**Kick-off memo: hand-worked maki roller**

Our dealers want a table-top maki roller for sushi counters, caterers and canteens whose part-time cooks can't roll evenly with a bamboo mat. It works by hand alone, since many counters have no socket to spare. We plan 200 machines a year.

**What it makes**
- The cook lays half a sheet of nori (105 x 190 mm) flat, adds rice and filling, and gets a thin roll 18 to 25 mm across, weighing up to 0.3 kg.
- Firm rice pushes back with about 90 N on each side of the roll. The cook should need no more than 25 N.

**Space**
- 360 mm wide and 300 mm deep on the counter, and 230 mm high under a shelf, with moving parts anywhere in their travel.
- Loading surface no more than 100 mm above the counter.
- 6 kg at most, because it is put away every night.

**Use and abuse**
- A hand spreading rice presses with 30 N anywhere on the loading surface.
- Someone will lean on the handle with 150 N at the end of its travel. Nothing may bend for good, and the machine should not tip.
- It stays open by itself during loading, and it stops closing when the hand stops.
- 200 rolls a day, with vinegar, salt, starch and daily washing.
- Surfaces that carry the food come off without tools and go back on straight from the sink, up to 40 K warmer than the machine.
- Food-contact materials to Regulation (EC) 1935/2004.

**Money and means**
- Factory cost of 450 euros, so that dealers can sell at about 1,300.
- We have machining, sheet-metal work, welding and assembly in house. Regular suppliers do castings, mouldings, springs, rubber, plating, polishing and printed parts.

# The design

## What the nori and the rice ask for

A square roll with 22 mm sides takes 4 x 22 = 88 mm of nori. The 105 mm sheet then leaves 17 mm to seal the seam.

The load cases are:
- **Firm roll:** 90 N on each face, 11 mm from a hinge, so 1 N m per face.
- **Spreading:** 30 N on the front edge of the open deck.
- **Leaning:** 150 N on the handle at the end of its travel.

## Folding the sheet without touching it

| Option | At this size | Verdict |
|---|---|---|
| Slatted mat drawn round by a roller | flat run of at least 105 mm | its many joints hold starch |
| Trough and pressing lid | 22 mm trough | a 105 mm sheet can't lie flat, and the cook folds the last side by hand |
| Four hinged plates | 210 x 118 mm flat, closing to 22 x 22 mm | chosen |

The front plate is 52 mm deep and rises as one wall. The next plate is fixed, the third rises as the other wall, and the rear one folds over as a roof. A 4.5 mm lip on the roof tucks the nori against the front plate. The front plate stands higher than the roof and carries the bare strip for the seam.

The hinge lines must lie in the food face. With hinges at half the plates' 9 mm thickness, the upper corners would run into each other as the plates fold. So the hinges sit beyond the plates' ends, in steel carriers with upturned ends. These nest in three layers, 1 mm apart.

## One lever, kept under the shelf

A pivot level with the 80 mm deck would put a 172 mm lever at 80 + 172 + 9 = 261 mm. It would also leave no path for a cross shaft. I put the shaft 56 mm under the deck, at 24 mm, so the handle peaks at 205 mm.

A spring that snaps the deck shut would ease the pull, but it would also shut on fingers. Instead, two cranks on the shaft push the front and third plates through rigid links, and the deck stops with the hand. The lever turns 85°.

The roof could follow a cam, but that drives one way and needs a spring to return. A short link, 14.4 mm between centres, from the fixed carrier to a tail on the rear one works both ways. It takes the roof to about 93° unloaded, which leaves something for play and spring-back.

**Force at the handle, nearly closed:**
- Front plate: 1.0 N m / 12.8 mm = 78 N in its two links, on a 6.3 mm arm at the shaft, gives 0.5 N m.
- Third plate: its own 1.0 N m plus 1.6 from the roof, which turns 1.6 times as fast. 2.6 N m / 18 mm = 145 N, on a 13.8 mm arm, gives 2.0 N m.
- Together 2.5 N m / 172 mm = 15 N. The return pull adds about 2 N, and I allow up to 20 N with friction.

Two extension springs hold the lever open. Their arm about the shaft grows from 3 to 20 mm as the lever's weight comes over, so they also lift it from the closed end.

## Where a 150 N lean goes

It must not go through the food plates. Two stop arms on the shaft land on set screws in the base, 20 mm from the shaft's centre: 150 x 172 / 20 / 2 = 645 N each. The screws stand 11 mm from the base's sides, so the floor hardly bends.

Each lever arm drives the 12 mm shaft through an 8.5 mm square. With the pull shared, 12.9 N m gives about 100 MPa of shear there. With the pull at one end it could be 200 MPa, and 304 yields in shear at about 120. So the shaft is of 17-4PH, aged to H1025, which yields at about 0.58 x 1,000 = 580 MPa. The arm, 15 x 4 mm, sees about 80 MPa beside its eye, or 160 with the pull at one end, and yields at about 205.

## Plates that come off in the sink

Screws would need a tool. Each plate slides under two clips, over two 3 mm pins, and is pushed 3 mm to the left. The pins then hold it along the deck, and a cone under its middle drops into a hole. I estimate 20 to 45 N of thumb force to free it.

At 40 K warmer, each end grows 114 x 40 x 0.00011 = 0.5 mm, and the clip's leg is at least 3 mm away once the plate is locked. While it slides in, there is less room. With tongues of equal length, grooves and clip would leave only 0.75 mm, and growth over the 207 mm from the left groove to the right tip would use that up at 0.75 / (207 x 0.00011) = 33 K. So the right tongue is 1 mm shorter. Now the plate's shoulder would meet the tip of the clip's finger first. That leaves 0.5 + 0.75 = 1.25 mm for 198 x 40 x 0.00011 = 0.87 mm of growth, and the rest for swelling in the wash.

Acetal suits this. Polyethylene, about a third as stiff, would lose most of the catch.

## Keeping rice out of the drive

Two covers sloped at 17° make a roof over the drive and overlap under the fixed plate. Only the four lifting links pass it, through 5 mm slots. The floor has a 136 x 115 mm window. The cranks need it, as they pass 4 mm above the counter, and it lets a brush in from below.

## Pieces for 200 a year and 450 euros

Moulds for three plate shapes, at perhaps 8,000 euros each, would cost 120 euros a machine in the first year. So the plates are milled, the steel is cut and bent without dedicated tools, and one clip, one lug and one lifting link each serve every place.

| Pieces | Material | Process and what it asks |
|---|---|---|
| Base, bed, two covers | 304, 3 mm | laser and bend, 4 mm inside radius; bearing seats cut after bending |
| Four carriers | 304, 2.5 mm | laser and bend; reliefs beside the flanges; hinge holes cut after bending |
| Clips, end brackets | 304, 1.5 mm | laser and bend |
| Lugs, links, arms | 304, 2.5 to 4 mm | laser, then reamed or broached |
| Cranks, stop arms | 304, 10 mm | laser, bored, cross-drilled |
| Shaft | 17-4PH bar, bought aged to H1025 | turned, squares milled, cross-drilled |
| Pins, rivets, rods, spacers | 304 bar | turned |
| Four food plates | white acetal | milled from annealed stock |
| Grip | acetal | turned |
| Return springs | stainless wire | coiled |
| Label | PET film | cut |

Base, bed and covers weigh about 2.5 kg. In 5 mm sheet they would weigh 4.2 kg and take the machine past 6 kg.

Bought parts are polymer bushes, which run dry because grease would wash out, plus dowels, weld studs, spring pins, E-clips, stops, screws, nuts, washers and rubber feet. There are no cables or hoses.

## Building it and getting back in

1. Ream the lugs and stake their pins, then weld lugs and clips to the carriers.
2. Rivet the deck together and check that it folds freely. Bolt the bed under it.
3. Fit cranks, stop arms and shaft in the base, and set the deck on two dowels.
4. Through the floor window, slide the links onto their pins and fit the E-clips. Set the stops.
5. Fit springs, covers, arms and grip. The two outer food plates go in last; the narrow ones went in with step 2.

For service, take off the covers and springs; the links then come off through the same window.

## Check against the memo

| Target | Verdict |
|---|---|
| Roll 18 to 25 mm from half a sheet | met: 22 x 22 mm cavity, 210 mm long |
| 0.3 kg roll | met: 3 N, small beside the 90 N of the rice |
| 360 x 300 x 230 mm | met: 322 wide, 273 deep with the lever closed, 205 at its highest |
| Loading surface up to 100 mm | met: 80 mm |
| 6 kg | met as drawn: 5.0 kg; suction feet, guards and overload relief may add 1.0 kg together |
| 25 N at the handle | to be tested: 17 to 20 N expected |
| 30 N while spreading | met: at a front corner it pulls 30 x 39 / 14 = 84 N on one hinge, 2.25 mm from the shoulder of the rivet's 4 mm spigot: 84 x 2.25 / 6.3 = 30 of its 205 MPa. The same rivets take 188 N between the fixed and third plates in a firm roll |
| 150 N lean, no lasting bend | to be tested with the pull at one end: the shaft sees up to 200 of its 580 MPa and the arm 160 of its 205, but the arm's square hole must be tested, as must the floor at the near stop, which then takes up to 150 x 172 / 20 = 1,290 N |
| 150 N lean, no tipping | missed: the rear feet lift at about 130 N with the deck closed, the front feet at about 28 N with it open. Suction feet must replace the rubber ones, centred in the same places but far wider, since 12 mm cups could hold only about 11 N each. They may raise the machine by 20 mm at most, and the front pair must then hold (150 x 212 - 28 x 192) / 239 = 111 N on a wet counter. Their size, and how they let go every night, have to be worked out |
| Stops with the hand | met: rigid links, and the return springs outpull the lever's weight, about 1.0 against 0.6 N m at the closed end |
| Stays open | to be tested with starch in the hinges |
| 200 rolls a day, wet | to be tested: 11 MPa in the most loaded hinge bush. Vinegar and salt may pit 304 in the hinges' gaps; a soak test must show whether those pieces need 316 |
| Food surfaces off without tools, back on warm | to be tested for thumb force; at 40 K a plate has 1.25 mm of room while sliding in and grows 0.87 mm |
| Food contact | to be tested: certificates for steel and acetal |
| 450 euros | not costed; served by milled plates, bent sheet and repeated small pieces, but suppliers' prices and shop hours must be added up before release |

Weak spot that stays open:
- Rigid links have no overload relief. Something hard in the deck may bend it from about 55 N at the handle near the end of the stroke. A coupling between shaft and cranks must give way below that, but above the cook's 25 N, and has yet to be designed.

Weak spots that must be cured:
- A push of about 28 N on the open lever tips the machine backward.
- The base is narrower than the grip. Pressing straight down 20 mm from the grip's end tips it sideways at 49 N x 82 / 44 = 91 N. The suction feet must hold here too.
- The arms pass the end brackets at 1.5 mm, so those are no place for fingers. The brackets must grow into smooth guards beside the arms' whole sweep, ending well short of the grip's path, so that no arm crosses an edge there; their shape and weight have to be worked out, with a way past them to the apron's upper screws and room for the thumb that frees a plate.

## Still able to tip, pinch and bend

The model that follows has neither the suction feet, the guards nor the overload relief yet. All three hold up its release.

design.py (build123d, millimetres) builds the pieces and their assembly, and ends with product, the parts list, where each made piece names the folder of its shop programs. Its other words: bodies: what moves as one, the first standing still; joins: how the copies of a body hold; joints: a tree, each at 0 in the pose drawn; stops: copies that meet at the end of a range; loops: pins that close a linkage; springs: their two ends; order: each copy with the way it comes from, and how far; show: about six seconds of the product at work; carries: the load of its use; yearly: how many are made in a year; spec: the ratings, loads, sizes and flows of such a product; tools: tool points with their payload. Part 1 of 2:

FILE: design.py
from math import acos, atan2, cos, degrees, dist, radians, sin, tan

from build123d import *


# X runs along the roll, Y to the rear from the first seam, Z up from the table. A side view's point is (y, z).

# Stainless sheet and plate
LIGHT = 1.5  # clips, end brackets
THIN = 2.5  # carriers, closing links
THICK = 3  # base, bed, apron, rear support, lifting links
LUG_T = ARM_T = 4
THICK_BEND = 4  # inside radius in 3 mm; thinner sheet is bent at one thickness

# Deck: four plates on three hinge lines, which lie in the food face
DECK_Z = 80
PITCH = 22
PLATE_LENGTH = 210
PLATE_T = 9
FRONT_EDGE = -53
FRONT_SEAM = 0.7
SEAM = 0.3  # from a hinge line to the plate beside it
REAR_EDGE = 21
LIP_H, LIP_W, LIP_R = 4.5, 2, 3
TONGUE_X, TONGUE_T, TONGUE_INSET, TONGUE_R = 114, 4, 1.5, 2
TONGUE_CHAMFER = 1  # clears the inside of the clip's bend
TONGUE_TIPS = (-TONGUE_X, TONGUE_X - 1)  # the right one is shorter, so that a plate 40 K warmer still passes its clip while it slides in
LAND, UNDERCUT = 7.5, 30  # upright part of a long edge; below it the edge falls back by this angle
FRONT_LAND, FRONT_REBATE = 2, 1.5

# Each plate locks like a bayonet: it slides in under its clips along the deck, with two pins of the carrier in its grooves, and is pushed to the left.
# The pins then stand in pockets and hold it along the deck by their flanks, while it is free to grow in length
PLATE_SHIFT = 3
PLATE_PIN_X, PLATE_PIN_D, PLATE_PIN_L, PLATE_PIN_HOLE = 90, 3, 5, 2.98  # ISO 2338, pressed in flush with the carrier's underside
WAY_W, WAY_DEPTH, WAY_R, POCKET_W, POCKET_SPARE = 4.5, 3, 1.5, 3.2, 1  # groove and pocket under the plate
# A cone under its middle then drops into a hole. It catches by 1, of which the clip's height may take 0.15 and bow 0.3:
# plates are milled from annealed stock and carriers straightened after welding, each flat within 0.15
PIP_D, PIP_H, PIP_RAMP, PIP_HOLE = 6, 1.2, 30, 6.1
DRAIN_D = 5

# Carriers: their upturned ends nest in three layers, like the plates of a chain
LAYER_GAP, END_PLAY = 1, 0.2
SIDE_ROOM = 0.5  # each way at every hinge, for the scatter of the bent widths
OUTER_X = 131
MIDDLE_X = OUTER_X - THIN - LAYER_GAP
INNER_X = MIDDLE_X - THIN - LAYER_GAP
FLOOR_Z = -PLATE_T - THIN  # underside, from the food face
ROOT_Z = FLOOR_Z + 2 * THIN  # where the bend ends
FLOOR_GAP = 0.5
FRONT_FLOOR, REAR_FLOOR = -39, 18
FLANGE_H, FRONT_FLANGE_H, FLANGE_RELIEF = 16, 12, 2.5  # the outer long edge of each moving carrier is turned down against the roll's push
FRONT_FLANGE_X, REAR_FLANGE = 104, 20
FRONT_RELIEF = 8  # wide and round-ended, since the roll twists the front carrier hardest where its flange ends; under the plate's tongues
MIDDLE_FLANGE_X, REAR_FLANGE_X = [x - THIN - FLANGE_RELIEF for x in (INNER_X, MIDDLE_X)]  # these two run out to the bends of the ends
EAR_R, EYE_R, POST_R = 5.5, 5, 4.5
NOSE_R = 8
REAR_EAR, REAR_EAR_R = (14, 7), 4
JOURNAL_D, JOURNAL_HOLE, SPIGOT_HOLE = 5, 6, 4
HINGE_BUSH_L, HINGE_FLANGE_D, HINGE_FLANGE_T = 3.5, 10, 0.5  # flanged polymer bush 5 x 6, in every hinge and link
ANCHOR = (24, 11)  # closing link's pin in the fixed carrier, from the first hinge
TAIL = (-10.7, 0)  # its pin in the rear carrier, from the third hinge; the link passes that hinge 8 mm off or more
BED_STUD, BASE_STUD = (121, 17), (106, PITCH / 2)  # M5 weld studs, close to the hinges that pull the fixed carrier up
STUD_HOLE, STUD_SINK = 6, 9
DOWEL_X, DOWEL_D, DOWEL_L = 97.5, 4, 8  # ISO 2338: place the hinges over the shaft
DOWEL_TIGHT, DOWEL_SLIP, DOWEL_CLEAR = 3.98, 4.03, 4.5  # its holes in base, fixed carrier and bed
DOWEL_SLOT_L, DOWEL_SLOT_W = 5, 4.05  # the fixed carrier's left one is a slot: the right dowel places the deck, the left only squares it

# Clips over the tongues
CLIP_X, CLIP_W, CLIP_REACH = TONGUE_X + PLATE_SHIFT, 11, 10
CLIP_PLAY = 0.2  # over the tongue; the clip stands on its shoulders, which are the brake's gauge edge
CLIP_TENON, CLIP_HOLE = 4, 4.5
TAB_L = 1.6  # of the tenons of clips and lugs; the rest of the hole takes the weld
SLOT_PLAY = 0.3  # a lug's tenon in its slot
FRONT_CLIP_Y, NARROW_CLIP_Y, REAR_CLIP_Y = -24, PITCH / 2, 10

# Hinge rivet
PLAY = 0.03  # off every journal, and as much again in its bush
RIVET_HEAD_D, RIVET_HEAD_H, RIVET_HEAD_R = 8, 1.2, 0.8
RIVET_TAIL_D, RIVET_TAIL_H = 5.6, 0.4
HEAD_GAP = HINGE_BUSH_L - HINGE_FLANGE_T - THIN + SIDE_ROOM  # the head runs on the bush's end, clear of the steel
RIVET_JOURNAL = HEAD_GAP + THIN + LAYER_GAP
LEAD_IN = 0.3

# Bed under the fixed carrier, with rests for the open plates and cheeks for the end brackets
BED_Z = DECK_Z + FLOOR_Z - THICK
BED_ROOT = BED_Z + THICK + THICK_BEND
CHEEK_X = 135
PAD_X, PAD_FRONT, PAD_MIDDLE, PAD_REAR, STRIP_FRONT = 96, -14, 37, 52, 4
RAIL_X = (MIDDLE_FLANGE_X + LIGHT, MIDDLE_X + LAYER_GAP)  # the rear carrier's rest passes outside the middle one's flange
CHEEK_FRONT, CHEEK_ROOT, CHEEK_REAR, CHEEK_R = -9, 0, 18, 3
CHEEK_FRONT_Z, CHEEK_REAR_Z = 91, 86
BRACKET_AT, BRACKET_TILT = (4.5, 84), -13
BRACKET_L, BRACKET_H, BRACKET_W, BRACKET_SCREWS = 24, 16, 6.5, 12

# Base
FOOT_D, FOOT_H, FOOT_X, FOOT_INSET = 12, 3, 77, 6.5  # in the very corners of the floor
BASE_X = 90
BASE_FRONT = -132
BASE_REAR = 120
FLOOR_TOP = FOOT_H + THICK
WALL_ROOT = FLOOR_TOP + THICK_BEND
SLOPE = 17
NOSE_Z = 21
CREST_Z, CREST_REAR = 54, 36
WINDOW_X, WINDOW_FRONT, WINDOW_REAR, WINDOW_R = 68, -25, 90, 8  # no floor under the drive: a brush or a hand reaches all of it from below
LEDGE_X, LEDGE_FRONT, LEDGE_REAR = 113, 2, 32  # runs on under the bed's rear rests, which take a push on the open lever
LEDGE_ROOT = BED_Z - THICK - THICK_BEND
FIT = 0.1  # between the base's sides and what stands between them; the sides spring to take up the bends' scatter

# Apron and rear support are a roof from side to side, and lap by 8 under the fixed plate. Only the four links pass it, each in a slot over the open floor
APRON_AT = (-121, 14)
SUPPORT_AT = (114, 26)
APRON_RIM, APRON_SCREW_RISE = 9.5, 6
APRON_L, APRON_SCREWS = (102, 141), (5, 97)  # up the slope: end of the rims and of the flat
SUPPORT_L, SUPPORT_SCREWS = (54, 114), (8, 48)  # its rims hang down
COVER_GAP, RIM_RELIEF = 0.5, 3  # beyond the rims the flat runs out to the sides
LINK_SLOT, APRON_SLOTS, SUPPORT_SLOTS = 5, {"front": 125}, {"front": 97, "middle": 66}  # width, and where each slot begins up the slope
LABEL, LABEL_T, LABEL_MARGIN = 80, 0.2, 2.5

# Lever
PIVOT = (20, 24)
LEVER_L, LEAN = 172, 13
STROKE = 85  # ends so low that a hard pull on the stop goes into the front feet
ARM_X, ARM_W, ARM_EYE = 146, 15, 20
SHAFT_D, SHAFT_X, THREAD_D = 12, 161, 8
SQUARE, SQUARE_TIGHT = 8.5, 0.04  # pressed into the arm's broached hole
SQUARE_L = ARM_T - END_PLAY  # the nut clamps the arm to the shoulder
PIVOT_WASHER_T = 1.6
THREAD_CHAMFER, RELIEF_D, RELIEF_W = 1, 6.2, 2
GRIP_D, GRIP_BORE, GRIP_SCREW_RISE = 18, 12, 0.3
CORE_D = 11.5
END_THREAD, END_HOLE, ROD_EDGE = 12, 16, 0.5  # in the ends of core and spring bar
BUSH_D, BUSH_BORE, BUSH_L, BUSH_FLANGE_D, BUSH_FLANGE_T = 14, 12.05, 7, 20, 1  # ISO 3547 flanged bush
SPACER_D, SPACER_BORE, SHAFT_FLOAT = 16, 12.2, 0.4  # between stop arm and bush: centres the drive and keeps the bush in

# Drive: two cranks, pinned to the shaft, lift the plates directly, so the deck stops and goes back with the hand
CRANK_X, CRANK_T, HUB_BORE = 46, 10, 12.03
HUB_R, LOBE_R = 12, 5.5
FRONT_THROW, MIDDLE_THROW = 21.5, 24.3
CROSS_PIN_D, CROSS_PIN_L = 4, 24
CROSS_PIN_ANGLE = 90 - LEAN  # along the arms: on the closed stop the holes then lie near the shaft's neutral plane
LINK_L, LINK_W = 51, 7  # the middle link ends well short of its dead point, which keeps down what a hard pull puts on the deck
LUG_W, LUG_TENON, LUG_PIN = 12, 6, (5, -8)
FRONT_LUG_Y, MIDDLE_LUG_Y = -9, 8
COLLAR_D, COLLAR_T = 8, 1
PIN_TAIL_D, PIN_TAIL_H = 6.6, 0.6
GROOVE_D, GROOVE_W, PIN_NOSE = 4, 0.75, 1.5  # for DIN 6799 size 4
LUG_FLOAT = 0.75  # each way, of a link on its lug's pin, for the side play of deck and shaft

# Stops, tapped into the floor beside the sides, set from below with a key and locked by a nut
STOP_X, STOP_L, CLOSED_STOP_Y, OPEN_STOP_Y = 76, 12, 0, 41
PAD_D, PAD_SEAT, PAD_T = 10, 1.5, 3  # the open stop's urethane head
NOSE_L, NOSE_W, HEEL_L, HEEL_W = 24, 9, 26, 7  # of a stop arm: its nose lands on the closed stop, its heel on the open one

# Return springs: they pull the lever open over the whole stroke, with an arm that grows from 3 to 20 as the lever's weight comes over
SPRING_D, SPRING_WIRE, SPRING_COILS = 12, 1.2, 25
SPRING_EYE = SPRING_D - 2 * SPRING_WIRE  # a full loop at each end, which slips along the bar
SPRING_FREE = (SPRING_COILS + 1) * SPRING_WIRE + 2 * SPRING_EYE  # inside the loops; close wound, with 3 to 6 N of initial tension
SPRING_PIN_D, SPRING_PIN_L = 4, 25  # DIN 1469 grooved pin
NECK_D, NECK_W, HOOK_OUT = 2.4, 1.4, 13  # its neck keeps the spring's loop, so far from the crank
HOOK_PIN = (20, 0)
SPRING_BAR_AT, SPRING_BAR_D, BAR_GROOVE_D, HOOK_GROOVE_W = (100, 14), 8, 6, 2

# Screw holes; a tapped one is drawn at its thread's size
M3, M4, M5, M6 = 3, 4, 5, 6
M3_CLEAR, M4_CLEAR, M5_CLEAR, M5_SINK = 3.4, 4.5, 5.5, 11.2
TAP_DRILL = {M4: 3.3, M5: 4.2}


# Places that follow from the sizes
def turned(point, angle, about=(0, 0)):
    """A side view's point, given from `about` and turned by `angle`."""
    c, s = cos(radians(angle)), sin(radians(angle))
    return (about[0] + c * point[0] - s * point[1], about[1] + s * point[0] + c * point[1])


def heading(a, b):
    return degrees(atan2(b[1] - a[1], b[0] - a[0]))


def crank_angle(throw, lug):
    """Where a crank pin stands when its link just reaches the lug of the open deck."""
    span = dist(PIVOT, lug)
    return heading(PIVOT, lug) - degrees(acos((throw**2 + span**2 - LINK_L**2) / (2 * throw * span)))


HINGE_1, HINGE_2, HINGE_3 = [(k * PITCH, DECK_Z) for k in range(3)]
ANCHOR_AT, TAIL_AT = turned(ANCHOR, 0, HINGE_1), turned(TAIL, 0, HINGE_3)
FRONT_LUG = (FRONT_LUG_Y, DECK_Z + FLOOR_Z)
MIDDLE_LUG = (PITCH + MIDDLE_LUG_Y, DECK_Z + FLOOR_Z)
FRONT_LUG_PIN, MIDDLE_LUG_PIN = turned(LUG_PIN, 0, FRONT_LUG), turned(LUG_PIN, 0, MIDDLE_LUG)
FRONT_ANGLE, MIDDLE_ANGLE = crank_angle(FRONT_THROW, FRONT_LUG_PIN), crank_angle(MIDDLE_THROW, MIDDLE_LUG_PIN)
CRANK_PINS = [turned((FRONT_THROW, 0), FRONT_ANGLE), turned((MIDDLE_THROW, 0), MIDDLE_ANGLE)]
FRONT_CRANK_PIN, MIDDLE_CRANK_PIN = [turned(p, 0, PIVOT) for p in CRANK_PINS]
GRIP_AT = turned((0, LEVER_L), -LEAN, PIVOT)
APRON_HOLES = [turned((s, APRON_SCREW_RISE), SLOPE, APRON_AT) for s in APRON_SCREWS]
SUPPORT_HOLES = [turned((s, APRON_SCREW_RISE), 180 - SLOPE, SUPPORT_AT) for s in SUPPORT_SCREWS]
BRACKET_HOLES = [turned((s * BRACKET_SCREWS / 2, 0), BRACKET_TILT, BRACKET_AT) for s in (-1, 1)]
NOSE_ANGLE = 180 - STROKE
HOOK_AT = turned(HOOK_PIN, 0, PIVOT)
HEEL_SOLE = FOOT_H + STOP_L + PAD_SEAT + PAD_T - PIVOT[1]
STOP_ARM_X = STOP_X - CRANK_T / 2
CROSS_PIN_XS = (CRANK_X + CRANK_T / 2, STOP_X)
# The front link runs inside the crank and the middle one outside: the way that their pins point, and the crank's face there
PIN_WAY, CRANK_FACE = {"front": -1, "middle": 1}, {"front": CRANK_X, "middle": CRANK_X + CRANK_T}
LINK_FACE = {kind: CRANK_FACE[kind] + way * (COLLAR_T + END_PLAY + HINGE_FLANGE_T) for kind, way in PIN_WAY.items()}
LUG_FACE = {kind: CRANK_FACE[kind] - way * (LUG_FLOAT - END_PLAY) for kind, way in PIN_WAY.items()}
LINK_MIDDLE = {kind: LINK_FACE[kind] + way * THICK / 2 for kind, way in PIN_WAY.items()}
LUG_MIDDLE = {kind: LUG_FACE[kind] - way * LUG_T / 2 for kind, way in PIN_WAY.items()}
SPRING_X = CRANK_X - HOOK_OUT
SPRING_L = dist(HOOK_AT, SPRING_BAR_AT) + (NECK_D + BAR_GROOVE_D) / 2  # the loops lie round the far sides of both grooves
SPRING_END = turned((SPRING_L, 0), heading(HOOK_AT, SPRING_BAR_AT), HOOK_AT)
INSIDE_X = BASE_X - THICK - FIT
SPACER_L = BASE_X - THICK - BUSH_FLANGE_T - SHAFT_FLOAT - STOP_ARM_X - CRANK_T - END_PLAY
SIDES = (1, -1)
STOPS = [(side * STOP_X, y) for y in (OPEN_STOP_Y, CLOSED_STOP_Y) for side in SIDES]
STUDS = [(side * x, y) for x, y in (BED_STUD, BASE_STUD) for side in SIDES]
DOWELS = RIGHT_DOWEL, LEFT_DOWEL = [(side * DOWEL_X, PITCH / 2) for side in SIDES]
LOW = (Align.CENTER, Align.MIN)
UP = (Align.CENTER, Align.CENTER, Align.MIN)
DOWN = (Align.CENTER, Align.CENTER, Align.MAX)


# Sketches that several pieces share
def both(x, y):
    return [(side * x, y) for side in SIDES]


def rims(part, *sizes):
    """The edges of the holes of these diameters."""
    return part.edges().filter_by(GeomType.CIRCLE).filter_by(lambda e: e.is_closed and any(abs(2 * e.radius - d) < 0.001 for d in sizes))


def outline(*corners):
    """A polygon through (u, v) or (u, v, corner radius)."""
    with BuildSketch() as sketch:
        Polygon(*[c[:2] for c in corners], align=None)
        for c in corners:
            if len(c) == 3:
                fillet(sketch.vertices().sort_by_distance((*c[:2], 0))[0], c[2])
    return sketch.sketch


def trough(half, t, r, z, legs=0):
    """Section of a sheet with both ends bent up: outside at +-half, underside at z, straight legs above the bends."""
    tall = 4 * (r + t + legs)
    with BuildSketch() as sketch:
        with Locations((0, z + tall / 2)):
            RectangleRounded(2 * half, tall, r + t)
            RectangleRounded(2 * (half - t), tall - 2 * t, r, mode=Mode.SUBTRACT)
        with Locations((0, z)):
            Rectangle(2 * half, r + t + legs, align=LOW, mode=Mode.INTERSECT)
    return sketch.sketch


def elbow(x, z, t, r, leg, reach):
    """Section of an upright sheet, x to x + t, that bends over to +x under z."""
    size = 4 * (reach + leg + r + t)
    with BuildSketch() as sketch:
        with Locations((x + size / 2, z - size / 2)):
            RectangleRounded(size, size, r + t)
            RectangleRounded(size - 2 * t, size - 2 * t, r, mode=Mode.SUBTRACT)
        with Locations((x, z)):
            Rectangle(reach, r + t + leg, align=(Align.MIN, Align.MAX), mode=Mode.INTERSECT)
    return sketch.sketch


# Stand
def base_side():
    crest = BASE_FRONT + (CREST_Z - NOSE_Z) / tan(radians(SLOPE))
    tail = CREST_Z - (BASE_REAR - CREST_REAR) * tan(radians(SLOPE))
    return outline((BASE_FRONT, WALL_ROOT), (BASE_REAR, WALL_ROOT), (BASE_REAR, tail, NOSE_R), (CREST_REAR, CREST_Z), (LEDGE_REAR, CREST_Z, THICK), (LEDGE_REAR, LEDGE_ROOT),
                   (LEDGE_FRONT, LEDGE_ROOT), (LEDGE_FRONT, CREST_Z, THIN), (crest, CREST_Z), (BASE_FRONT, NOSE_Z, NOSE_R))


def floor_window():
    with BuildSketch() as sketch:
        with Locations((0, WINDOW_FRONT)):
            RectangleRounded(2 * WINDOW_X, WINDOW_REAR - WINDOW_FRONT, WINDOW_R, align=LOW)
    return sketch.sketch


def make_base():
    floor = Plane.XZ.offset(-BASE_REAR) * trough(BASE_X, THICK, THICK_BEND, FOOT_H)
    side = Plane.YZ.offset(BASE_X - THICK) * base_side()
    ledge = Plane.XZ.offset(-LEDGE_REAR) * elbow(BASE_X - THICK, BED_Z, THICK, THICK_BEND, 0, LEDGE_X - BASE_X + THICK)
    window = floor_window()
    with BuildPart() as base:
        extrude(side, THICK, dir=(1, 0, 0))
        extrude(ledge, LEDGE_REAR - LEDGE_FRONT, dir=(0, -1, 0))  # carries the deck
        mirror(about=Plane.YZ)
        extrude(floor, BASE_REAR - BASE_FRONT, dir=(0, -1, 0))
        with BuildSketch(Plane.YZ):
            with Locations(PIVOT):
                Circle(BUSH_D / 2)
            with Locations(*APRON_HOLES, *SUPPORT_HOLES):
                Circle(M3_CLEAR / 2)
            with Locations(SPRING_BAR_AT):
                Circle(M4_CLEAR / 2)
        extrude(amount=BASE_X, both=True, mode=Mode.SUBTRACT)
        with Locations(*both(*BASE_STUD)):
            Hole(STUD_HOLE / 2)
        with Locations(*DOWELS):
            Hole(DOWEL_TIGHT / 2)
        with Locations(*STOPS):
            Hole(M6 / 2)
        extrude(window, FLOOR_TOP, dir=(0, 0, 1), mode=Mode.SUBTRACT)
    return base.part


def cover_rim(length):
    return outline((0, THICK_BEND), (length, THICK_BEND), (length, APRON_RIM, THICK), (0, APRON_RIM, THICK))


def cover_tongue(rim, length, slots):
    """The flat that runs on beyond the rims; slots: where each link's slot begins."""
    neck, wide = INSIDE_X - THICK - THICK_BEND, BASE_X - THICK - COVER_GAP
    half = [(neck, rim), (neck, rim + RIM_RELIEF, LIGHT), (wide, rim + RIM_RELIEF, LIGHT), (wide, length, LIGHT)]
    for kind in sorted(slots, key=LINK_MIDDLE.get, reverse=True):
        outer, inner = [LINK_MIDDLE[kind] + side * LINK_SLOT / 2 for side in SIDES]
        half += [(outer, length, LIGHT), (outer, slots[kind], LIGHT), (inner, slots[kind], LIGHT), (inner, length, LIGHT)]
    return outline(*half, *[(-c[0], *c[1:]) for c in reversed(half)])


def cover(lengths, screws, slots):
    """Origin: middle of the lower edge of the face between the rims."""
    face = Plane.XZ * trough(INSIDE_X, THICK, THICK_BEND, -THICK)
    rim = Plane.YZ.offset(INSIDE_X - THICK) * cover_rim(lengths[0])
    tongue = cover_tongue(*lengths, slots)
    with BuildPart() as part:
        extrude(rim, THICK, dir=(1, 0, 0))
        mirror(about=Plane.YZ)
        extrude(face, lengths[0], dir=(0, 1, 0))
        extrude(tongue, THICK, dir=(0, 0, -1))
        with Locations(Plane.YZ), Locations(*[(s, APRON_SCREW_RISE) for s in screws]):
            Cylinder(M3 / 2, 2 * BASE_X, mode=Mode.SUBTRACT)
    return part.part


def make_apron():
    return cover(APRON_L, APRON_SCREWS, APRON_SLOTS)


def make_label():
    with BuildPart() as label:
        with BuildSketch():
            Rectangle(LABEL, LABEL, align=LOW)
        extrude(amount=LABEL_T)
    return label.part


def make_rear_support():
    """Ties the sides together and sheds to the rear what falls through the seams."""
    return cover(SUPPORT_L, SUPPORT_SCREWS, SUPPORT_SLOTS)


def bed_floor():
    """What lies flat between the cheeks' bends: a strip under the fixed carrier, and rests before and behind it at each end."""
    pad_end, (rail, rail_end), root = INNER_X - THIN, RAIL_X, CHEEK_X - THICK_BEND
    half = [(PAD_X, STRIP_FRONT, THIN), (PAD_X, PAD_FRONT, THIN), (pad_end, PAD_FRONT, THIN), (pad_end, CHEEK_ROOT, THIN), (root, CHEEK_ROOT),
            (root, CHEEK_REAR), (rail_end, CHEEK_REAR, LIGHT), (rail_end, PAD_REAR, THIN), (rail, PAD_REAR, THIN), (rail, PAD_MIDDLE, THIN),
            (PAD_X, PAD_MIDDLE, THIN), (PAD_X, PITCH - FLOOR_GAP, THIN)]
    return outline(*half, *[(-c[0], *c[1:]) for c in reversed(half)])


def bed_cheek():
    return outline((CHEEK_ROOT, BED_ROOT), (CHEEK_REAR, BED_ROOT), (CHEEK_REAR, CHEEK_REAR_Z, CHEEK_R), (CHEEK_FRONT, CHEEK_FRONT_Z, CHEEK_R), (CHEEK_FRONT, DECK_Z + THIN, CHEEK_R), (CHEEK_ROOT, DECK_Z - EAR_R))


def make_bed():
    floor = Plane.XY.offset(BED_Z) * bed_floor()
    bends = Plane.XZ.offset(-CHEEK_ROOT) * trough(CHEEK_X + THICK, THICK, THICK_BEND, BED_Z)
    cheek = Plane.YZ.offset(CHEEK_X) * bed_cheek()
    with BuildPart() as bed:
        extrude(bends, CHEEK_REAR - CHEEK_ROOT, dir=(0, 1, 0))
        split(bisect_by=Plane.YZ.offset(CHEEK_X - THICK_BEND))
        extrude(cheek, THICK, dir=(1, 0, 0))
        mirror(about=Plane.YZ)
        extrude(floor, THICK, dir=(0, 0, 1))
        with Locations(*[(*p, BED_Z + THICK) for p in STUDS]):
            CounterSinkHole(STUD_HOLE / 2, STUD_SINK / 2, counter_sink_angle=90)  # takes the stud's weld flange
        with Locations(*DOWELS):
            Hole(DOWEL_CLEAR / 2)
        with Locations((0, NARROW_CLIP_Y)):
            Hole(DRAIN_D / 2)  # under the fixed plate's pip and over the roof
        with Locations(Plane.YZ), Locations(*BRACKET_HOLES):
            Cylinder(M3 / 2, 2 * ARM_X, mode=Mode.SUBTRACT)
    return bed.part


def make_end_bracket():
    """A fender beside the first hinge; the arm passes close, so it is no hand hold."""
    section = Plane.XZ * trough(BRACKET_H / 2, LIGHT, LIGHT, 0, BRACKET_W - 2 * LIGHT)
    with BuildPart() as bracket:
        extrude(section, BRACKET_L / 2, both=True)
        with GridLocations(0, BRACKET_SCREWS, 1, 2):
            Hole(M3_CLEAR / 2)
    return bracket.part


# Carriers. Origin: the middle of the hinge line that each turns about (the first, for the fixed one).
def front_end():
    plate = outline((FRONT_FLOOR, ROOT_Z), (-FLOOR_GAP, ROOT_Z), (-FLOOR_GAP, EAR_R), (FRONT_FLOOR, EAR_R, NOSE_R))
    with BuildSketch() as sketch:
        add(plate)
        with Locations((-PITCH / 2, 0)):
            SlotCenterToCenter(PITCH, 2 * EAR_R)
    return sketch.sketch


def middle_end():
    with BuildSketch() as sketch:
        with Locations((PITCH / 2, 0)):
            SlotCenterToCenter(PITCH, 2 * EAR_R)
        with Locations((PITCH / 2, ROOT_Z)):
            Rectangle(PITCH - 2 * FLOOR_GAP, -ROOT_Z, align=LOW)
    return sketch.sketch


def fixed_end():
    plate = middle_end()
    foot = (PITCH - EAR_R / 2, 0)
    with BuildSketch() as sketch:
        add(plate)
        with Locations(turned((dist(foot, ANCHOR) / 2, 0), heading(foot, ANCHOR), foot)):
            SlotCenterToCenter(dist(foot, ANCHOR), 2 * POST_R, rotation=heading(foot, ANCHOR))
        fillet(sketch.vertices().filter_by(lambda v: abs(v.Y - EAR_R) < 0.01 and EAR_R < v.X < foot[0]), EAR_R)
    return sketch.sketch


def rear_end():
    plate = outline((TAIL[0] / 2, ROOT_Z), (REAR_FLOOR, ROOT_Z), (*REAR_EAR, REAR_EAR_R), (EYE_R / 2, EYE_R), turned((0, EYE_R), 0, TAIL), turned((0, -EYE_R), 0, TAIL))
    with BuildSketch() as sketch:
        add(plate)
        with Locations(TAIL):
            Circle(EYE_R)
    return sketch.sketch


# floor from and to, inside of the ends, their outline, y of clips and of lugs, flange (y of its face, the way it looks, half length, height), holes of the ends (point, size)
CARRIERS = {
    "front": dict(span=(FRONT_FLOOR, -FLOOR_GAP), x=OUTER_X, end=front_end, clip=FRONT_CLIP_Y, lug=FRONT_LUG_Y, flange=(FRONT_FLOOR, -1, FRONT_FLANGE_X, FRONT_FLANGE_H),
                  holes=[((0, 0), SPIGOT_HOLE)]),
    "fixed": dict(span=(FLOOR_GAP, PITCH - FLOOR_GAP), x=MIDDLE_X, end=fixed_end, clip=NARROW_CLIP_Y, lug=None, flange=None,
                  holes=[((0, 0), JOURNAL_HOLE), ((PITCH, 0), SPIGOT_HOLE), (ANCHOR, SPIGOT_HOLE)]),
    "middle": dict(span=(FLOOR_GAP, PITCH - FLOOR_GAP), x=INNER_X, end=middle_end, clip=NARROW_CLIP_Y, lug=MIDDLE_LUG_Y, flange=(PITCH - FLOOR_GAP, 1, MIDDLE_FLANGE_X, FLANGE_H),
                   holes=[((0, 0), JOURNAL_HOLE), ((PITCH, 0), JOURNAL_HOLE)]),
    "rear": dict(span=(FLOOR_GAP, REAR_FLOOR), x=MIDDLE_X, end=rear_end, clip=REAR_CLIP_Y, lug=None, flange=(REAR_FLANGE, 1, REAR_FLANGE_X, FLANGE_H),
                 holes=[((0, 0), SPIGOT_HOLE), (TAIL, SPIGOT_HOLE)]),
}


def floor_holes(kind):
    """(point, size) of the holes for the plate's pip and pins, the clips and the right dowel."""
    y = CARRIERS[kind]["clip"]
    holes = [(PLATE_PIN_X, PLATE_PIN_HOLE), (CLIP_X + LIGHT / 2, CLIP_HOLE)]
    return [((0, y), PIP_HOLE)] + [(point, d) for x, d in holes for point in both(x, y)] + [(RIGHT_DOWEL, DOWEL_SLIP)] * (kind == "fixed")


def carrier_openings(kind):
    """The notch that a moving carrier's flange stands in, and the slots for its lugs."""
    sizes = CARRIERS[kind]
    face, _, half, _ = sizes["flange"]
    with BuildSketch() as sketch:
        with Locations((0, face)):
            RectangleRounded(2 * (half + FLANGE_RELIEF), 4 * THIN, LIGHT)
        if kind == "front":
            with Locations(*both(half + FRONT_RELIEF / 2, face)):
                SlotCenterToCenter(4 * THIN, FRONT_RELIEF, rotation=90)
        if sizes["lug"]:
            with Locations(*both(LUG_MIDDLE[kind], sizes["lug"])):
                Rectangle(LUG_T + SLOT_PLAY, LUG_TENON + SLOT_PLAY)
    return sketch.sketch


def carrier(kind):
    sizes = CARRIERS[kind]
    front, rear = sizes["span"]
    floor = Plane.XZ.offset(-front) * trough(sizes["x"] + THIN, THIN, THIN, FLOOR_Z)
    end = Plane.YZ.offset(sizes["x"]) * sizes["end"]()
    if sizes["flange"]:
        face, way, half, height = sizes["flange"]
        openings = carrier_openings(kind)
        flange = Plane((0, face, 0), x_dir=(0, -way, 0), z_dir=(-way, 0, 0)) * elbow(0, -PLATE_T, THIN, THIN, height - 2 * THIN, 2 * THIN)
    with BuildPart() as part:
        extrude(end, THIN, dir=(1, 0, 0))
        mirror(about=Plane.YZ)
        extrude(floor, rear - front, dir=(0, 1, 0))
        if sizes["flange"]:
            extrude(openings, FLOOR_Z, dir=(0, 0, 1), mode=Mode.SUBTRACT)
            extrude(flange, half, both=True)
        for point, d in sizes["holes"]:
            with Locations(Plane.YZ), Locations(point):
                Cylinder(d / 2, 2 * ARM_X, mode=Mode.SUBTRACT)
        for point, d in floor_holes(kind):
            with Locations(point):
                Hole(d / 2)
        if kind == "fixed":
            with BuildSketch(Plane.XY.offset(FLOOR_Z)):
                with Locations(LEFT_DOWEL):
                    SlotOverall(DOWEL_SLOT_L, DOWEL_SLOT_W)
            extrude(amount=THIN, mode=Mode.SUBTRACT)
    return part.part


def make_front_carrier():
    return carrier("front")


def make_fixed_carrier():
    return carrier("fixed")


def make_middle_carrier():
    return carrier("middle")


def make_rear_carrier():
    return carrier("rear")


CLIP_H = TONGUE_T + CLIP_PLAY + LIGHT


def make_clip():
    """The leg's back is x = 0 and its shoulders z = 0; the finger points to +x."""
    section = Plane.XZ * elbow(0, CLIP_H, LIGHT, LIGHT, CLIP_H - 2 * LIGHT, CLIP_REACH)
    with BuildPart() as clip:
        extrude(section, CLIP_W / 2, both=True)
        Box(LIGHT, CLIP_TENON, TAB_L, align=(Align.MIN, Align.CENTER, Align.MAX))
    return clip.part


def make_lug():
    """Origin: middle of the shoulder that bears on the carrier."""
    heels = [(-LUG_W / 2, 0), (LUG_W / 2, 0)]
    touch = [turned((EYE_R, 0), heading(LUG_PIN, p) + side * degrees(acos(EYE_R / dist(LUG_PIN, p))), LUG_PIN) for p, side in zip(heels, SIDES)]
    web = outline(heels[0], *touch, heels[1])
    with BuildPart() as lug:
        with BuildSketch():
            add(web)
            Rectangle(LUG_TENON, TAB_L, align=LOW)
            with Locations(LUG_PIN):
                Circle(EYE_R)
                Circle(JOURNAL_D / 2, mode=Mode.SUBTRACT)
        extrude(amount=LUG_T)
        chamfer(rims(lug, JOURNAL_D), LEAD_IN)
    return lug.part


# Forming plates. Origin: as their carriers.
# from and to, and y of pins and pip
PLATES = {
    "front": dict(span=(FRONT_EDGE, -FRONT_SEAM), lock=FRONT_CLIP_Y),
    "narrow": dict(span=(SEAM, PITCH - SEAM), lock=NARROW_CLIP_Y),
    "rear": dict(span=(SEAM, REAR_EDGE), lock=REAR_CLIP_Y),
}
WAY_XS = [side * PLATE_PIN_X - PLATE_SHIFT for side in SIDES]
POCKET_L = PLATE_SHIFT + POCKET_SPARE  # from the groove's middle to the middle of the pocket's round end
FALL_BACK = (PLATE_T - LAND) * tan(radians(UNDERCUT))


def tongue_notches(kind):
    """Middle lines of the two notches that narrow each tongue."""
    front, rear = PLATES[kind]["span"]
    front += FRONT_REBATE if kind == "front" else 0
    return front + TONGUE_INSET - TONGUE_R, rear - TONGUE_INSET + TONGUE_R


def way_span(kind):
    """A narrow plate's grooves run through; an outer plate's end at the pockets and stop it there."""
    (front, rear), lock = PLATES[kind].values()
    return lock - POCKET_W / 2 if kind == "front" else front - WAY_W, lock + POCKET_W / 2 if kind == "rear" else rear + WAY_W


def forming_plate(kind):
    (front, rear), lock = PLATES[kind].values()
    way_front, way_rear = way_span(kind)
    lip = [(rear, LIP_H), (rear - LIP_W, LIP_H), (rear - LIP_W, 0, LIP_R)] if kind == "rear" else [(rear, 0)]
    nose = [(front, -LAND), (front + FALL_BACK, -PLATE_T)]
    if kind == "front":
        nose = [(front, -FRONT_LAND), (front + FRONT_REBATE, -FRONT_LAND), (front + FRONT_REBATE, -PLATE_T)]
    section = Plane.YZ.offset(TONGUE_TIPS[0]) * outline((front, 0), *nose, (rear - FALL_BACK, -PLATE_T), (rear, -LAND), *lip)
    with BuildPart() as plate:
        extrude(section, TONGUE_TIPS[1] - TONGUE_TIPS[0], dir=(1, 0, 0))
        with BuildSketch(Plane.XY.offset(TONGUE_T - PLATE_T)):
            with Locations(*both((TONGUE_X + PLATE_LENGTH / 2) / 2, (front + rear) / 2)):
                Rectangle(TONGUE_X - PLATE_LENGTH / 2, rear - front)
        extrude(amount=PLATE_T + LIP_H, mode=Mode.SUBTRACT)
        tips = plate.edges().filter_by(Axis.Y).filter_by(lambda e: min(dist((e.center().X, e.center().Z), (x, TONGUE_T - PLATE_T)) for x in TONGUE_TIPS) < 0.01)
        chamfer(tips, TONGUE_CHAMFER)
        with BuildSketch():
            for y in tongue_notches(kind):
                with Locations(*both(TONGUE_X, y)):
                    SlotOverall(2 * TONGUE_X - PLATE_LENGTH, 2 * TONGUE_R)
        extrude(amount=-PLATE_T, mode=Mode.SUBTRACT)
        with BuildSketch(Plane.XY.offset(-PLATE_T)):
            with Locations(*[(x, way_front) for x in WAY_XS]):
                RectangleRounded(WAY_W, way_rear - way_front, WAY_R, align=LOW)
            with Locations(*[(x + POCKET_L / 2, lock) for x in WAY_XS]):
                SlotCenterToCenter(POCKET_L, POCKET_W)
        extrude(amount=WAY_DEPTH, mode=Mode.SUBTRACT)
        with BuildSketch(Plane.XY.offset(-PLATE_T)):
            with Locations((0, lock)):
                Circle(PIP_D / 2)
        extrude(amount=-PIP_H, taper=90 - PIP_RAMP)
    return plate.part


def make_front_plate():
    return forming_plate("front")


def make_narrow_plate():
    return forming_plate("narrow")


def make_rear_plate():
    return forming_plate("rear")


# Hinges and links
def rivet(tail_d, tail_h):
    """Origin: under the head. The journal turns in one plate's bush, the spigot is staked in the next."""
    with BuildPart() as part:
        Cylinder(RIVET_HEAD_D / 2, RIVET_HEAD_H, align=DOWN)
        fillet(part.edges().sort_by(Axis.Z)[0], RIVET_HEAD_R)
        Cylinder((JOURNAL_D - PLAY) / 2, RIVET_JOURNAL, align=UP)
        Cylinder((SPIGOT_HOLE - PLAY) / 2, RIVET_JOURNAL + THIN, align=UP)
        with Locations((0, 0, RIVET_JOURNAL + THIN)):
            Cylinder(tail_d / 2, tail_h, align=UP)
        chamfer(part.edges().sort_by(Axis.Z)[-1], LEAD_IN)
    return part.part


def make_hinge_rivet():
    return rivet(RIVET_TAIL_D, RIVET_TAIL_H)


CLOSING_L = dist(ANCHOR_AT, TAIL_AT)


def make_closing_link():
    with BuildPart() as link:
        with BuildSketch():
            with Locations((CLOSING_L / 2, 0)):
                SlotCenterToCenter(CLOSING_L, 2 * EYE_R)
            with Locations((0, 0), (CLOSING_L, 0)):
                Circle(JOURNAL_HOLE / 2, mode=Mode.SUBTRACT)
        extrude(amount=THIN)
    return link.part


def make_lifting_link():
    with BuildPart() as link:
        with BuildSketch() as sketch:
            Rectangle(LINK_L, LINK_W, align=(Align.MIN, Align.CENTER))
            with Locations((0, 0), (LINK_L, 0)):
                Circle(EYE_R)
            fillet(sketch.vertices().filter_by(lambda v: abs(v.Y) > 1), THICK)
            with Locations((0, 0), (LINK_L, 0)):
                Circle(JOURNAL_HOLE / 2, mode=Mode.SUBTRACT)
        extrude(amount=THICK)
        chamfer(rims(link, JOURNAL_HOLE), LEAD_IN)
    return link.part


# the spigot's length in lug or crank, and the height of the clip's groove above that piece
PINS = {"link": (LUG_T, COLLAR_T + HINGE_BUSH_L + 2 * LUG_FLOAT), "crank": (CRANK_T, COLLAR_T + HINGE_BUSH_L + 2 * END_PLAY)}


def pin_length(kind):
    return PINS[kind][1] + GROOVE_W + PIN_NOSE


def pin(kind, tail_d=PIN_TAIL_D, tail_h=PIN_TAIL_H):
    """Origin: the face that its collar bears on; the tail is staked behind the lug or crank."""
    spigot, groove = PINS[kind]
    with BuildPart() as part:
        Cylinder((JOURNAL_D - PLAY) / 2, spigot, align=DOWN)
        Cylinder(COLLAR_D / 2, COLLAR_T, align=UP)
        Cylinder((JOURNAL_D - PLAY) / 2, pin_length(kind), align=UP)
        with Locations((0, 0, -spigot)):
            Cylinder(tail_d / 2, tail_h, align=DOWN)
        circles = part.edges().filter_by(GeomType.CIRCLE).sort_by(Axis.Z)
        chamfer([circles[0], circles[-1]], LEAD_IN)
        with BuildSketch(Plane.XY.offset(groove)):
            Circle(JOURNAL_D)
            Circle(GROOVE_D / 2, mode=Mode.SUBTRACT)
        extrude(amount=GROOVE_W, mode=Mode.SUBTRACT)
    return part.part


def make_link_pin():
    return pin("link")


def make_crank_pin():
    return pin("crank")


def make_return_spring():
    # hard-drawn spring wire with a full loop at each end, drawn as the room that it takes
    with BuildPart() as spring:
        Cylinder(SPRING_D / 2, SPRING_L, align=UP)
        Hole(SPRING_D / 2 - SPRING_WIRE)
    return spring.part


# Cranks and stop arms, as they stand with the deck open
def crank_outline():
    """A plain sector with a pin in each corner."""
    corners = [(0, 0), *reversed(CRANK_PINS)]
    with BuildSketch() as sketch:
        Polygon(*corners, align=None)
        offset(amount=LOBE_R)
        Circle(HUB_R)
        fillet(sketch.vertices().filter_by(lambda v: abs(v.center().length - HUB_R) < 0.01), THIN)
    return sketch.sketch


def stop_arm_outline():
    with BuildSketch() as sketch:
        Circle(HUB_R)
        RectangleRounded(NOSE_L, NOSE_W, LIGHT, rotation=NOSE_ANGLE, align=(Align.MIN, Align.MIN))
        with Locations((0, HEEL_SOLE)):
            RectangleRounded(HEEL_L, HEEL_W, LIGHT, align=(Align.MIN, Align.MIN))
        fillet(sketch.vertices().filter_by(lambda v: abs(v.center().length - HUB_R) < 0.01 and abs(v.Y) > 0.01), THIN)
    return sketch.sketch


def pinned_plate(shape, holes=()):
    """A plate that is cross-pinned to the shaft, with further holes (point, size)."""
    with BuildPart() as plate:
        extrude(shape, CRANK_T)
        for point, d in (((0, 0), HUB_BORE), *holes):
            with Locations(point):
                Hole(d / 2)
        chamfer(rims(plate, HUB_BORE, *[d for _, d in holes]), LEAD_IN)
        with Locations(Plane((0, 0, CRANK_T / 2), z_dir=(*turned((1, 0), CROSS_PIN_ANGLE), 0))):
            Cylinder(CROSS_PIN_D / 2, 4 * HUB_R, mode=Mode.SUBTRACT)
    return plate.part


CRANK_HOLES = [*[(p, JOURNAL_D) for p in CRANK_PINS], (HOOK_PIN, SPRING_PIN_D)]


def make_crank():
    return pinned_plate(crank_outline(), CRANK_HOLES)


def make_stop_arm():
    return pinned_plate(stop_arm_outline())


# Lever
def make_shaft():
    """Along X; the squares face Y and Z."""
    neck = ARM_X + SQUARE_L
    with BuildPart() as shaft:
        with BuildSketch():
            Polygon((0, 0), (SHAFT_X, 0), (SHAFT_X, THREAD_D / 2 - THREAD_CHAMFER), (SHAFT_X - THREAD_CHAMFER, THREAD_D / 2),
                    (neck + RELIEF_W, THREAD_D / 2), (neck + RELIEF_W, RELIEF_D / 2), (neck, RELIEF_D / 2),
                    (neck, SHAFT_D / 2 - LEAD_IN), (neck - LEAD_IN, SHAFT_D / 2), (0, SHAFT_D / 2), align=None)
        revolve(axis=Axis.X)
        with BuildSketch(Plane.YZ.offset(ARM_X)):
            Circle(SHAFT_D)
            Rectangle(SQUARE + SQUARE_TIGHT, SQUARE + SQUARE_TIGHT, mode=Mode.SUBTRACT)
        extrude(amount=ARM_T, mode=Mode.SUBTRACT)
        with Locations(*[Plane((x, 0, 0), z_dir=(0, 1, 0)) for x in CROSS_PIN_XS]):
            Cylinder(CROSS_PIN_D / 2, 2 * SHAFT_D, mode=Mode.SUBTRACT)
        mirror(about=Plane.YZ)
    return shaft.part


def tube(d, bore, length, edge):
    with BuildPart() as part:
        Cylinder(d / 2, length, align=UP)
        if edge:
            chamfer(part.edges().filter_by(GeomType.CIRCLE), edge)
        Hole(bore / 2)
    return part.part


def make_spacer():
    return tube(SPACER_D, SPACER_BORE, SPACER_L, LEAD_IN)


def arm_outline():
    with BuildSketch() as sketch:
        Rectangle(LEVER_L, ARM_W, align=(Align.MIN, Align.CENTER))
        Circle(ARM_EYE / 2)
        with Locations((LEVER_L, 0)):
            Circle(GRIP_D / 2)
        fillet(sketch.vertices().filter_by(lambda v: abs(v.Y) > 1), 2 * ARM_W)
    return sketch.sketch


def make_arm():
    shape = arm_outline()
    with BuildPart() as arm:
        with BuildSketch():
            add(shape)
            Rectangle(SQUARE, SQUARE, mode=Mode.SUBTRACT)
        extrude(amount=ARM_T)
        with Locations((LEVER_L, 0, ARM_T)):
            CounterSinkHole(M5_CLEAR / 2, M5_SINK / 2 - GRIP_SCREW_RISE, counter_sink_angle=90)
    return arm.part


GRIP_L = 2 * (ARM_X - SHAFT_FLOAT)


def make_grip():
    return tube(GRIP_D, GRIP_BORE, GRIP_L, ROD_EDGE)


def tapped_rod(d, length, thread, grooves=()):
    """A rod about its middle with a thread in both ends, and grooves for spring hooks at these z."""
    with BuildPart() as rod:
        Cylinder(d / 2, length)
        chamfer(rod.edges().filter_by(GeomType.CIRCLE), ROD_EDGE)
        with Locations(*rod.faces().filter_by(Plane.XY)):
            Hole(thread / 2, END_THREAD)
            Hole(TAP_DRILL[thread] / 2, END_HOLE)
        for z in grooves:
            with BuildSketch(Plane.XY.offset(z)):
                Circle(d)
                Circle(BAR_GROOVE_D / 2, mode=Mode.SUBTRACT)
            extrude(amount=HOOK_GROOVE_W / 2, both=True, mode=Mode.SUBTRACT)
    return rod.part


def make_grip_core():
    """Ties the arms together inside the grip."""
    return tapped_rod(CORE_D, 2 * ARM_X, M5)


def make_spring_bar():
    return tapped_rod(SPRING_BAR_D, 2 * INSIDE_X, M4, (-SPRING_X, SPRING_X))


# Bought parts, to their standards' sizes
def make_button_screw(d, length):
    head_d, head_h, key = {M3: (5.7, 1.65, 2), M4: (7.6, 2.2, 2.5)}[d]
    with BuildPart() as screw:
        with BuildSketch(Plane.XZ):
            with BuildLine():
                Polyline((0.6 * key, head_h), (0, head_h), (0, -length), (d / 2, -length), (d / 2, 0), (head_d / 2, 0), (head_d / 2, 0.15 * head_h))
                RadiusArc((0.6 * key, head_h), (head_d / 2, 0.15 * head_h), 0.6 * head_d)
            make_face()
        revolve(axis=Axis.Z)
        with BuildSketch(Plane.XY.offset(head_h)):
            RegularPolygon(key / 2, 6, major_radius=False)
        extrude(amount=-0.6 * head_h, mode=Mode.SUBTRACT)
    return screw.part


def make_flush_screw(length):
    with BuildPart() as screw:
        Cone(M5 / 2, M5_SINK / 2, (M5_SINK - M5) / 2, align=DOWN)
        Cylinder(M5 / 2, length, align=DOWN)
        chamfer(screw.edges().sort_by(Axis.Z)[0], 0.5)
        with BuildSketch():
            RegularPolygon(1.5, 6, major_radius=False)
        extrude(amount=-2.2, mode=Mode.SUBTRACT)
    return screw.part


def make_stop_screw(head=0):
    """A set screw; the open stop has a flat head for its pad at the end away from the socket."""
    with BuildPart() as screw:
        Cylinder(M6 / 2, STOP_L, align=DOWN)
        if head:
            with Locations((0, 0, -STOP_L)):
                Cylinder(PAD_D / 2, head, align=DOWN)
        else:
            chamfer(screw.edges().sort_by(Axis.Z)[0], M6 / 10)
        with BuildSketch():
            RegularPolygon(M6 / 4, 6, major_radius=False)
        extrude(amount=-M6 / 2, mode=Mode.SUBTRACT)
    return screw.part


def make_round_pin(d, length, neck=None):
    """A dowel, a pad, or a grooved pin with a neck at this z."""
    with BuildPart() as part:
        Cylinder(d / 2, length, align=UP)
        chamfer(part.edges().filter_by(GeomType.CIRCLE), min(d / 10, 0.4))
        if neck:
            with BuildSketch(Plane.XY.offset(neck)):
                Circle(d)
                Circle(NECK_D / 2, mode=Mode.SUBTRACT)
            extrude(amount=NECK_W / 2, both=True, mode=Mode.SUBTRACT)
    return part.part


def make_nut(flats, height, bore, crown=0):
    """A plain nut, or one with a nylon crown."""
    with BuildPart() as part:
        with BuildSketch():
            RegularPolygon(flats / 2, 6, major_radius=False)
        extrude(amount=height)
        with BuildSketch(Plane.XZ):
            Polygon((0, 0), (flats / 2, 0), (0.6 * flats, 0.06 * flats), (0.6 * flats, height - 0.06 * flats), (flats / 2, height), (0, height), align=None)
        revolve(axis=Axis.Z, mode=Mode.INTERSECT)
        if crown:
            Cylinder(0.47 * flats, height + crown, align=UP)
        Hole(bore / 2)
    return part.part


def make_weld_stud(length):
    with BuildPart() as stud:
        Cylinder(6.5 / 2, 0.8, align=UP)
        Cylinder(M5 / 2, length, align=UP)
        chamfer(stud.edges().sort_by(Axis.Z)[-1], 0.5)
    return stud.part


def make_cross_pin():
    # a coiled pin, 4.3 across when free, drawn as a tube of its fitted size
    return tube(CROSS_PIN_D, CROSS_PIN_D / 2, CROSS_PIN_L, 0.4)


def make_e_clip():
    with BuildPart() as clip:
        with BuildSketch():
            Circle(4.5)
            Circle(GROOVE_D / 2, mode=Mode.SUBTRACT)
            Rectangle(4.5, 3.4, align=(Align.MIN, Align.CENTER), mode=Mode.SUBTRACT)
        extrude(amount=0.7)
    return clip.part


def make_bush(bore, d, length, flange_d, flange_t):
    with BuildPart() as bush:
        Cylinder(flange_d / 2, flange_t, align=UP)
        Cylinder(d / 2, length - flange_t, align=DOWN)
        chamfer(bush.edges().sort_by(Axis.Z)[0], END_PLAY)
        Hole(bore / 2)
    return bush.part


def make_foot():
    with BuildPart() as foot:
        Cone(0.42 * FOOT_D, FOOT_D / 2, FOOT_H, align=DOWN)
    return foot.part


# Placing: side is 1 on the right and -1 on the left
def outward(side, x, point, way=1):
    """A round piece at x whose +Z points away from the middle (way = -1: toward it)."""
    return Location(Plane((side * x, *point), x_dir=(0, -1, 0), z_dir=(side * way, 0, 0)))


def upright(side, x, t, point, angle=0):
    """A flat piece of thickness t that stands in the side view from x outward."""
    return Location(Plane((min(side * x, side * (x + t)), *point), x_dir=(0, *turned((1, 0), angle)), z_dir=(1, 0, 0)))

CLIP_ROWS = [FRONT_CLIP_Y, NARROW_CLIP_Y, PITCH + NARROW_CLIP_Y, 2 * PITCH + REAR_CLIP_Y]
# the face under a rivet's head, its place, and the way it points
RIVETS = [(MIDDLE_X, HINGE_1, 1), (INNER_X, HINGE_2, 1), (INNER_X, HINGE_3, 1), (OUTER_X + THIN, ANCHOR_AT, -1), (OUTER_X + THIN, TAIL_AT, -1)]
# a lifting link's kind, its crank pin, its lug and that lug's pin
LIFTS = [("front", FRONT_CRANK_PIN, FRONT_LUG, FRONT_LUG_PIN), ("middle", MIDDLE_CRANK_PIN, MIDDLE_LUG, MIDDLE_LUG_PIN)]
# the face that a link's pin stands on, the pin's kind, its place, and the way it points
LINK_PINS = [(faces[kind], name, p, PIN_WAY[kind]) for kind, a, _, b in LIFTS for faces, name, p in ((CRANK_FACE, "crank", a), (LUG_FACE, "link", b))]

if __name__ == "__main__":
    narrow_plate, clip, lug, hinge_rivet = make_narrow_plate(), make_clip(), make_lug(), make_hinge_rivet()
    link_pin, crank_pin, closing_link, lifting_link = make_link_pin(), make_crank_pin(), make_closing_link(), make_lifting_link()
    crank, stop_arm, arm, spacer, spring = make_crank(), make_stop_arm(), make_arm(), make_spacer(), make_return_spring()
    base, apron, label, rear_support, bed, end_bracket = make_base(), make_apron(), make_label(), make_rear_support(), make_bed(), make_end_bracket()
    front_carrier, fixed_carrier, middle_carrier, rear_carrier = make_front_carrier(), make_fixed_carrier(), make_middle_carrier(), make_rear_carrier()
    front_plate, rear_plate, shaft, grip, grip_core, spring_bar = make_front_plate(), make_rear_plate(), make_shaft(), make_grip(), make_grip_core(), make_spring_bar()
    cover_screw, bracket_screw, rod_screw = make_button_screw(M3, 6), make_button_screw(M3, 5), make_button_screw(M4, 10)
    grip_screw, open_stop, closed_stop = make_flush_screw(12), make_stop_screw(PAD_SEAT), make_stop_screw()
    stop_pad, dowel, plate_pin = make_round_pin(PAD_D, PAD_T), make_round_pin(DOWEL_D, DOWEL_L), make_round_pin(PLATE_PIN_D, PLATE_PIN_L)
    spring_pin = make_round_pin(SPRING_PIN_D, SPRING_PIN_L, CRANK_T + HOOK_OUT)
    lock_nut, deck_nut, pivot_nut = make_nut(10, 5.2, M6), make_nut(8, 4.7, M5, crown=1.5), make_nut(13, 6.8, THREAD_D)
    bush, hinge_bush = make_bush(BUSH_BORE, BUSH_D, BUSH_L, BUSH_FLANGE_D, BUSH_FLANGE_T), make_bush(JOURNAL_D + PLAY, JOURNAL_HOLE, HINGE_BUSH_L, HINGE_FLANGE_D, HINGE_FLANGE_T)
    bed_stud, base_stud, pivot_washer = make_weld_stud(12), make_weld_stud(16), tube(16, 8.4, PIVOT_WASHER_T, 0)
    cross_pin, e_clip, foot = make_cross_pin(), make_e_clip(), make_foot()
    slope = Location((0, *APRON_AT), (SLOPE, 0, 0))
    assembly = Compound(children=[
        Location((0, 0, 0)) * base,  # Base-1
        *[Location((x, y, FOOT_H)) * foot for y in (BASE_FRONT + FOOT_INSET, BASE_REAR - FOOT_INSET) for x, _ in both(FOOT_X, y)],  # Foot
        slope * apron,  # Apron-1
        slope * Location((0, LABEL_MARGIN, 0)) * label,  # Label-1
        Location((0, *SUPPORT_AT), (180 - SLOPE, 0, 0)) * rear_support,  # Rear support-1
        *[outward(s, BASE_X, p) * cover_screw for p in APRON_HOLES + SUPPORT_HOLES for s in SIDES],  # Cover screw
        *[outward(s, BASE_X - THICK, PIVOT, -1) * bush for s in SIDES],  # Bush
        *[Location((*p, FOOT_H), (180, 0, 0)) * open_stop for p in STOPS[:2]],  # Open stop
        *[Location((*p, FOOT_H + STOP_L + PAD_SEAT)) * stop_pad for p in STOPS[:2]],  # Stop pad
        *[Location((*p, FOOT_H), (180, 0, 0)) * closed_stop for p in STOPS[2:]],  # Closed stop
        *[Location((*p, FLOOR_TOP)) * lock_nut for p in STOPS],  # Lock nut
        *[Location((*p, BED_Z - THICK + END_PLAY)) * dowel for p in DOWELS],  # Dowel
        Location((0, 0, 0)) * bed,  # Bed-1
        *[outward(s, CHEEK_X + THICK, BRACKET_AT) * Rot(Z=90 + s * BRACKET_TILT) * end_bracket for s in SIDES],  # End bracket
        *[outward(s, CHEEK_X + THICK + LIGHT, p) * bracket_screw for p in BRACKET_HOLES for s in SIDES],  # Bracket screw
        Location((0, *HINGE_1)) * front_carrier,  # Front carrier-1
        Location((0, *HINGE_1)) * fixed_carrier,  # Fixed carrier-1
        Location((0, *HINGE_2)) * middle_carrier,  # Middle carrier-1
        Location((0, *HINGE_3)) * rear_carrier,  # Rear carrier-1
        Location((0, *HINGE_1)) * front_plate,  # Front plate-1
        *[Location((0, *p)) * narrow_plate for p in (HINGE_1, HINGE_2)],  # Narrow plate
        Location((0, *HINGE_3)) * rear_plate,  # Rear plate-1
        *[Location((s * (CLIP_X + LIGHT), y, DECK_Z - PLATE_T), (0, 0, 90 + s * 90)) * clip for y in CLIP_ROWS for s in SIDES],  # Clip
        *[Location((s * PLATE_PIN_X, y, DECK_Z + FLOOR_Z)) * plate_pin for y in CLIP_ROWS for s in SIDES],  # Plate pin
        *[upright(s, LUG_MIDDLE[kind] - LUG_T / 2, LUG_T, p) * lug for kind, _, p, _ in LIFTS for s in SIDES],  # Lug
        *[Location((*p, DECK_Z + FLOOR_Z), (180, 0, 0)) * bed_stud for p in STUDS[:2]],  # Bed stud
        *[Location((*p, DECK_Z + FLOOR_Z), (180, 0, 0)) * base_stud for p in STUDS[2:]],  # Base stud
        *[Location((*p, z), (180, 0, 0)) * deck_nut for at, z in ((BED_STUD, BED_Z), (BASE_STUD, BED_Z - THICK)) for p in both(*at)],  # Deck nut
        *[outward(s, x - way * HEAD_GAP, p, way) * hinge_rivet for x, p, way in RIVETS for s in SIDES],  # Hinge rivet
        *[outward(s, x + way * THIN, p, way) * hinge_bush for x, p, way in RIVETS for s in SIDES],  # Hinge bush
        *[upright(s, OUTER_X, THIN, ANCHOR_AT, heading(ANCHOR_AT, TAIL_AT)) * closing_link for s in SIDES],  # Closing link
        Location((0, *PIVOT), (90 - LEAN, 0, 0)) * shaft,  # Shaft-1
        *[upright(s, CRANK_X, CRANK_T, PIVOT) * crank for s in SIDES],  # Crank
        *[upright(s, STOP_ARM_X, CRANK_T, PIVOT) * stop_arm for s in SIDES],  # Stop arm
        *[Location((s * x, *turned((CROSS_PIN_L / 2, 0), CROSS_PIN_ANGLE, PIVOT)), (90 + CROSS_PIN_ANGLE, 0, 0)) * cross_pin for x in CROSS_PIN_XS for s in SIDES],  # Cross pin
        *[outward(s, CRANK_X + CRANK_T, HOOK_AT, -1) * spring_pin for s in SIDES],  # Spring pin
        *[outward(s, x, p, way) * crank_pin for x, _, p, way in LINK_PINS[::2] for s in SIDES],  # Crank pin
        *[outward(s, x, p, way) * link_pin for x, _, p, way in LINK_PINS[1::2] for s in SIDES],  # Link pin
        *[outward(s, x + way * PINS[name][1], p, way) * e_clip for x, name, p, way in LINK_PINS for s in SIDES],  # Retaining clip
        *[upright(s, LINK_MIDDLE[kind] - THICK / 2, THICK, a, heading(a, b)) * lifting_link for kind, a, _, b in LIFTS for s in SIDES],  # Lifting link
        *[outward(s, LINK_FACE[kind], p, -PIN_WAY[kind]) * hinge_bush for kind, a, _, b in LIFTS for p in (a, b) for s in SIDES],  # Link bush
        *[Location((s * SPRING_X, *HOOK_AT), (heading(HOOK_AT, SPRING_BAR_AT) - 90, 0, 0)) * spring for s in SIDES],  # Return spring
        *[outward(s, STOP_ARM_X + CRANK_T + END_PLAY, PIVOT) * spacer for s in SIDES],  # Spacer
        *[outward(s, ARM_X, PIVOT) * Rot(Z=-s * (90 + LEAN)) * arm for s in SIDES],  # Arm
        *[outward(s, ARM_X + ARM_T, PIVOT) * pivot_washer for s in SIDES],  # Pivot washer
        *[outward(s, ARM_X + ARM_T + PIVOT_WASHER_T, PIVOT) * pivot_nut for s in SIDES],  # Pivot nut
        outward(1, 0, GRIP_AT) * grip_core,  # Grip core-1
        outward(1, -GRIP_L / 2, GRIP_AT) * grip,  # Grip-1
        *[outward(s, ARM_X + ARM_T + GRIP_SCREW_RISE, GRIP_AT) * grip_screw for s in SIDES],  # Grip screw
        outward(1, 0, SPRING_BAR_AT) * spring_bar,  # Spring bar-1
        *[outward(s, BASE_X, SPRING_BAR_AT) * rod_screw for s in SIDES],  # Rod screw
    ])


def pair(name, row=0):
    """The right and the left copy of a row."""
    return [f"{name}-{2 * row + 1}", f"{name}-{2 * row + 2}"]


def rows(name, *numbers):
    return [copy for row in numbers for copy in pair(name, row)]


def pairs(*names):
    return [copy for name in names for copy in pair(name)]
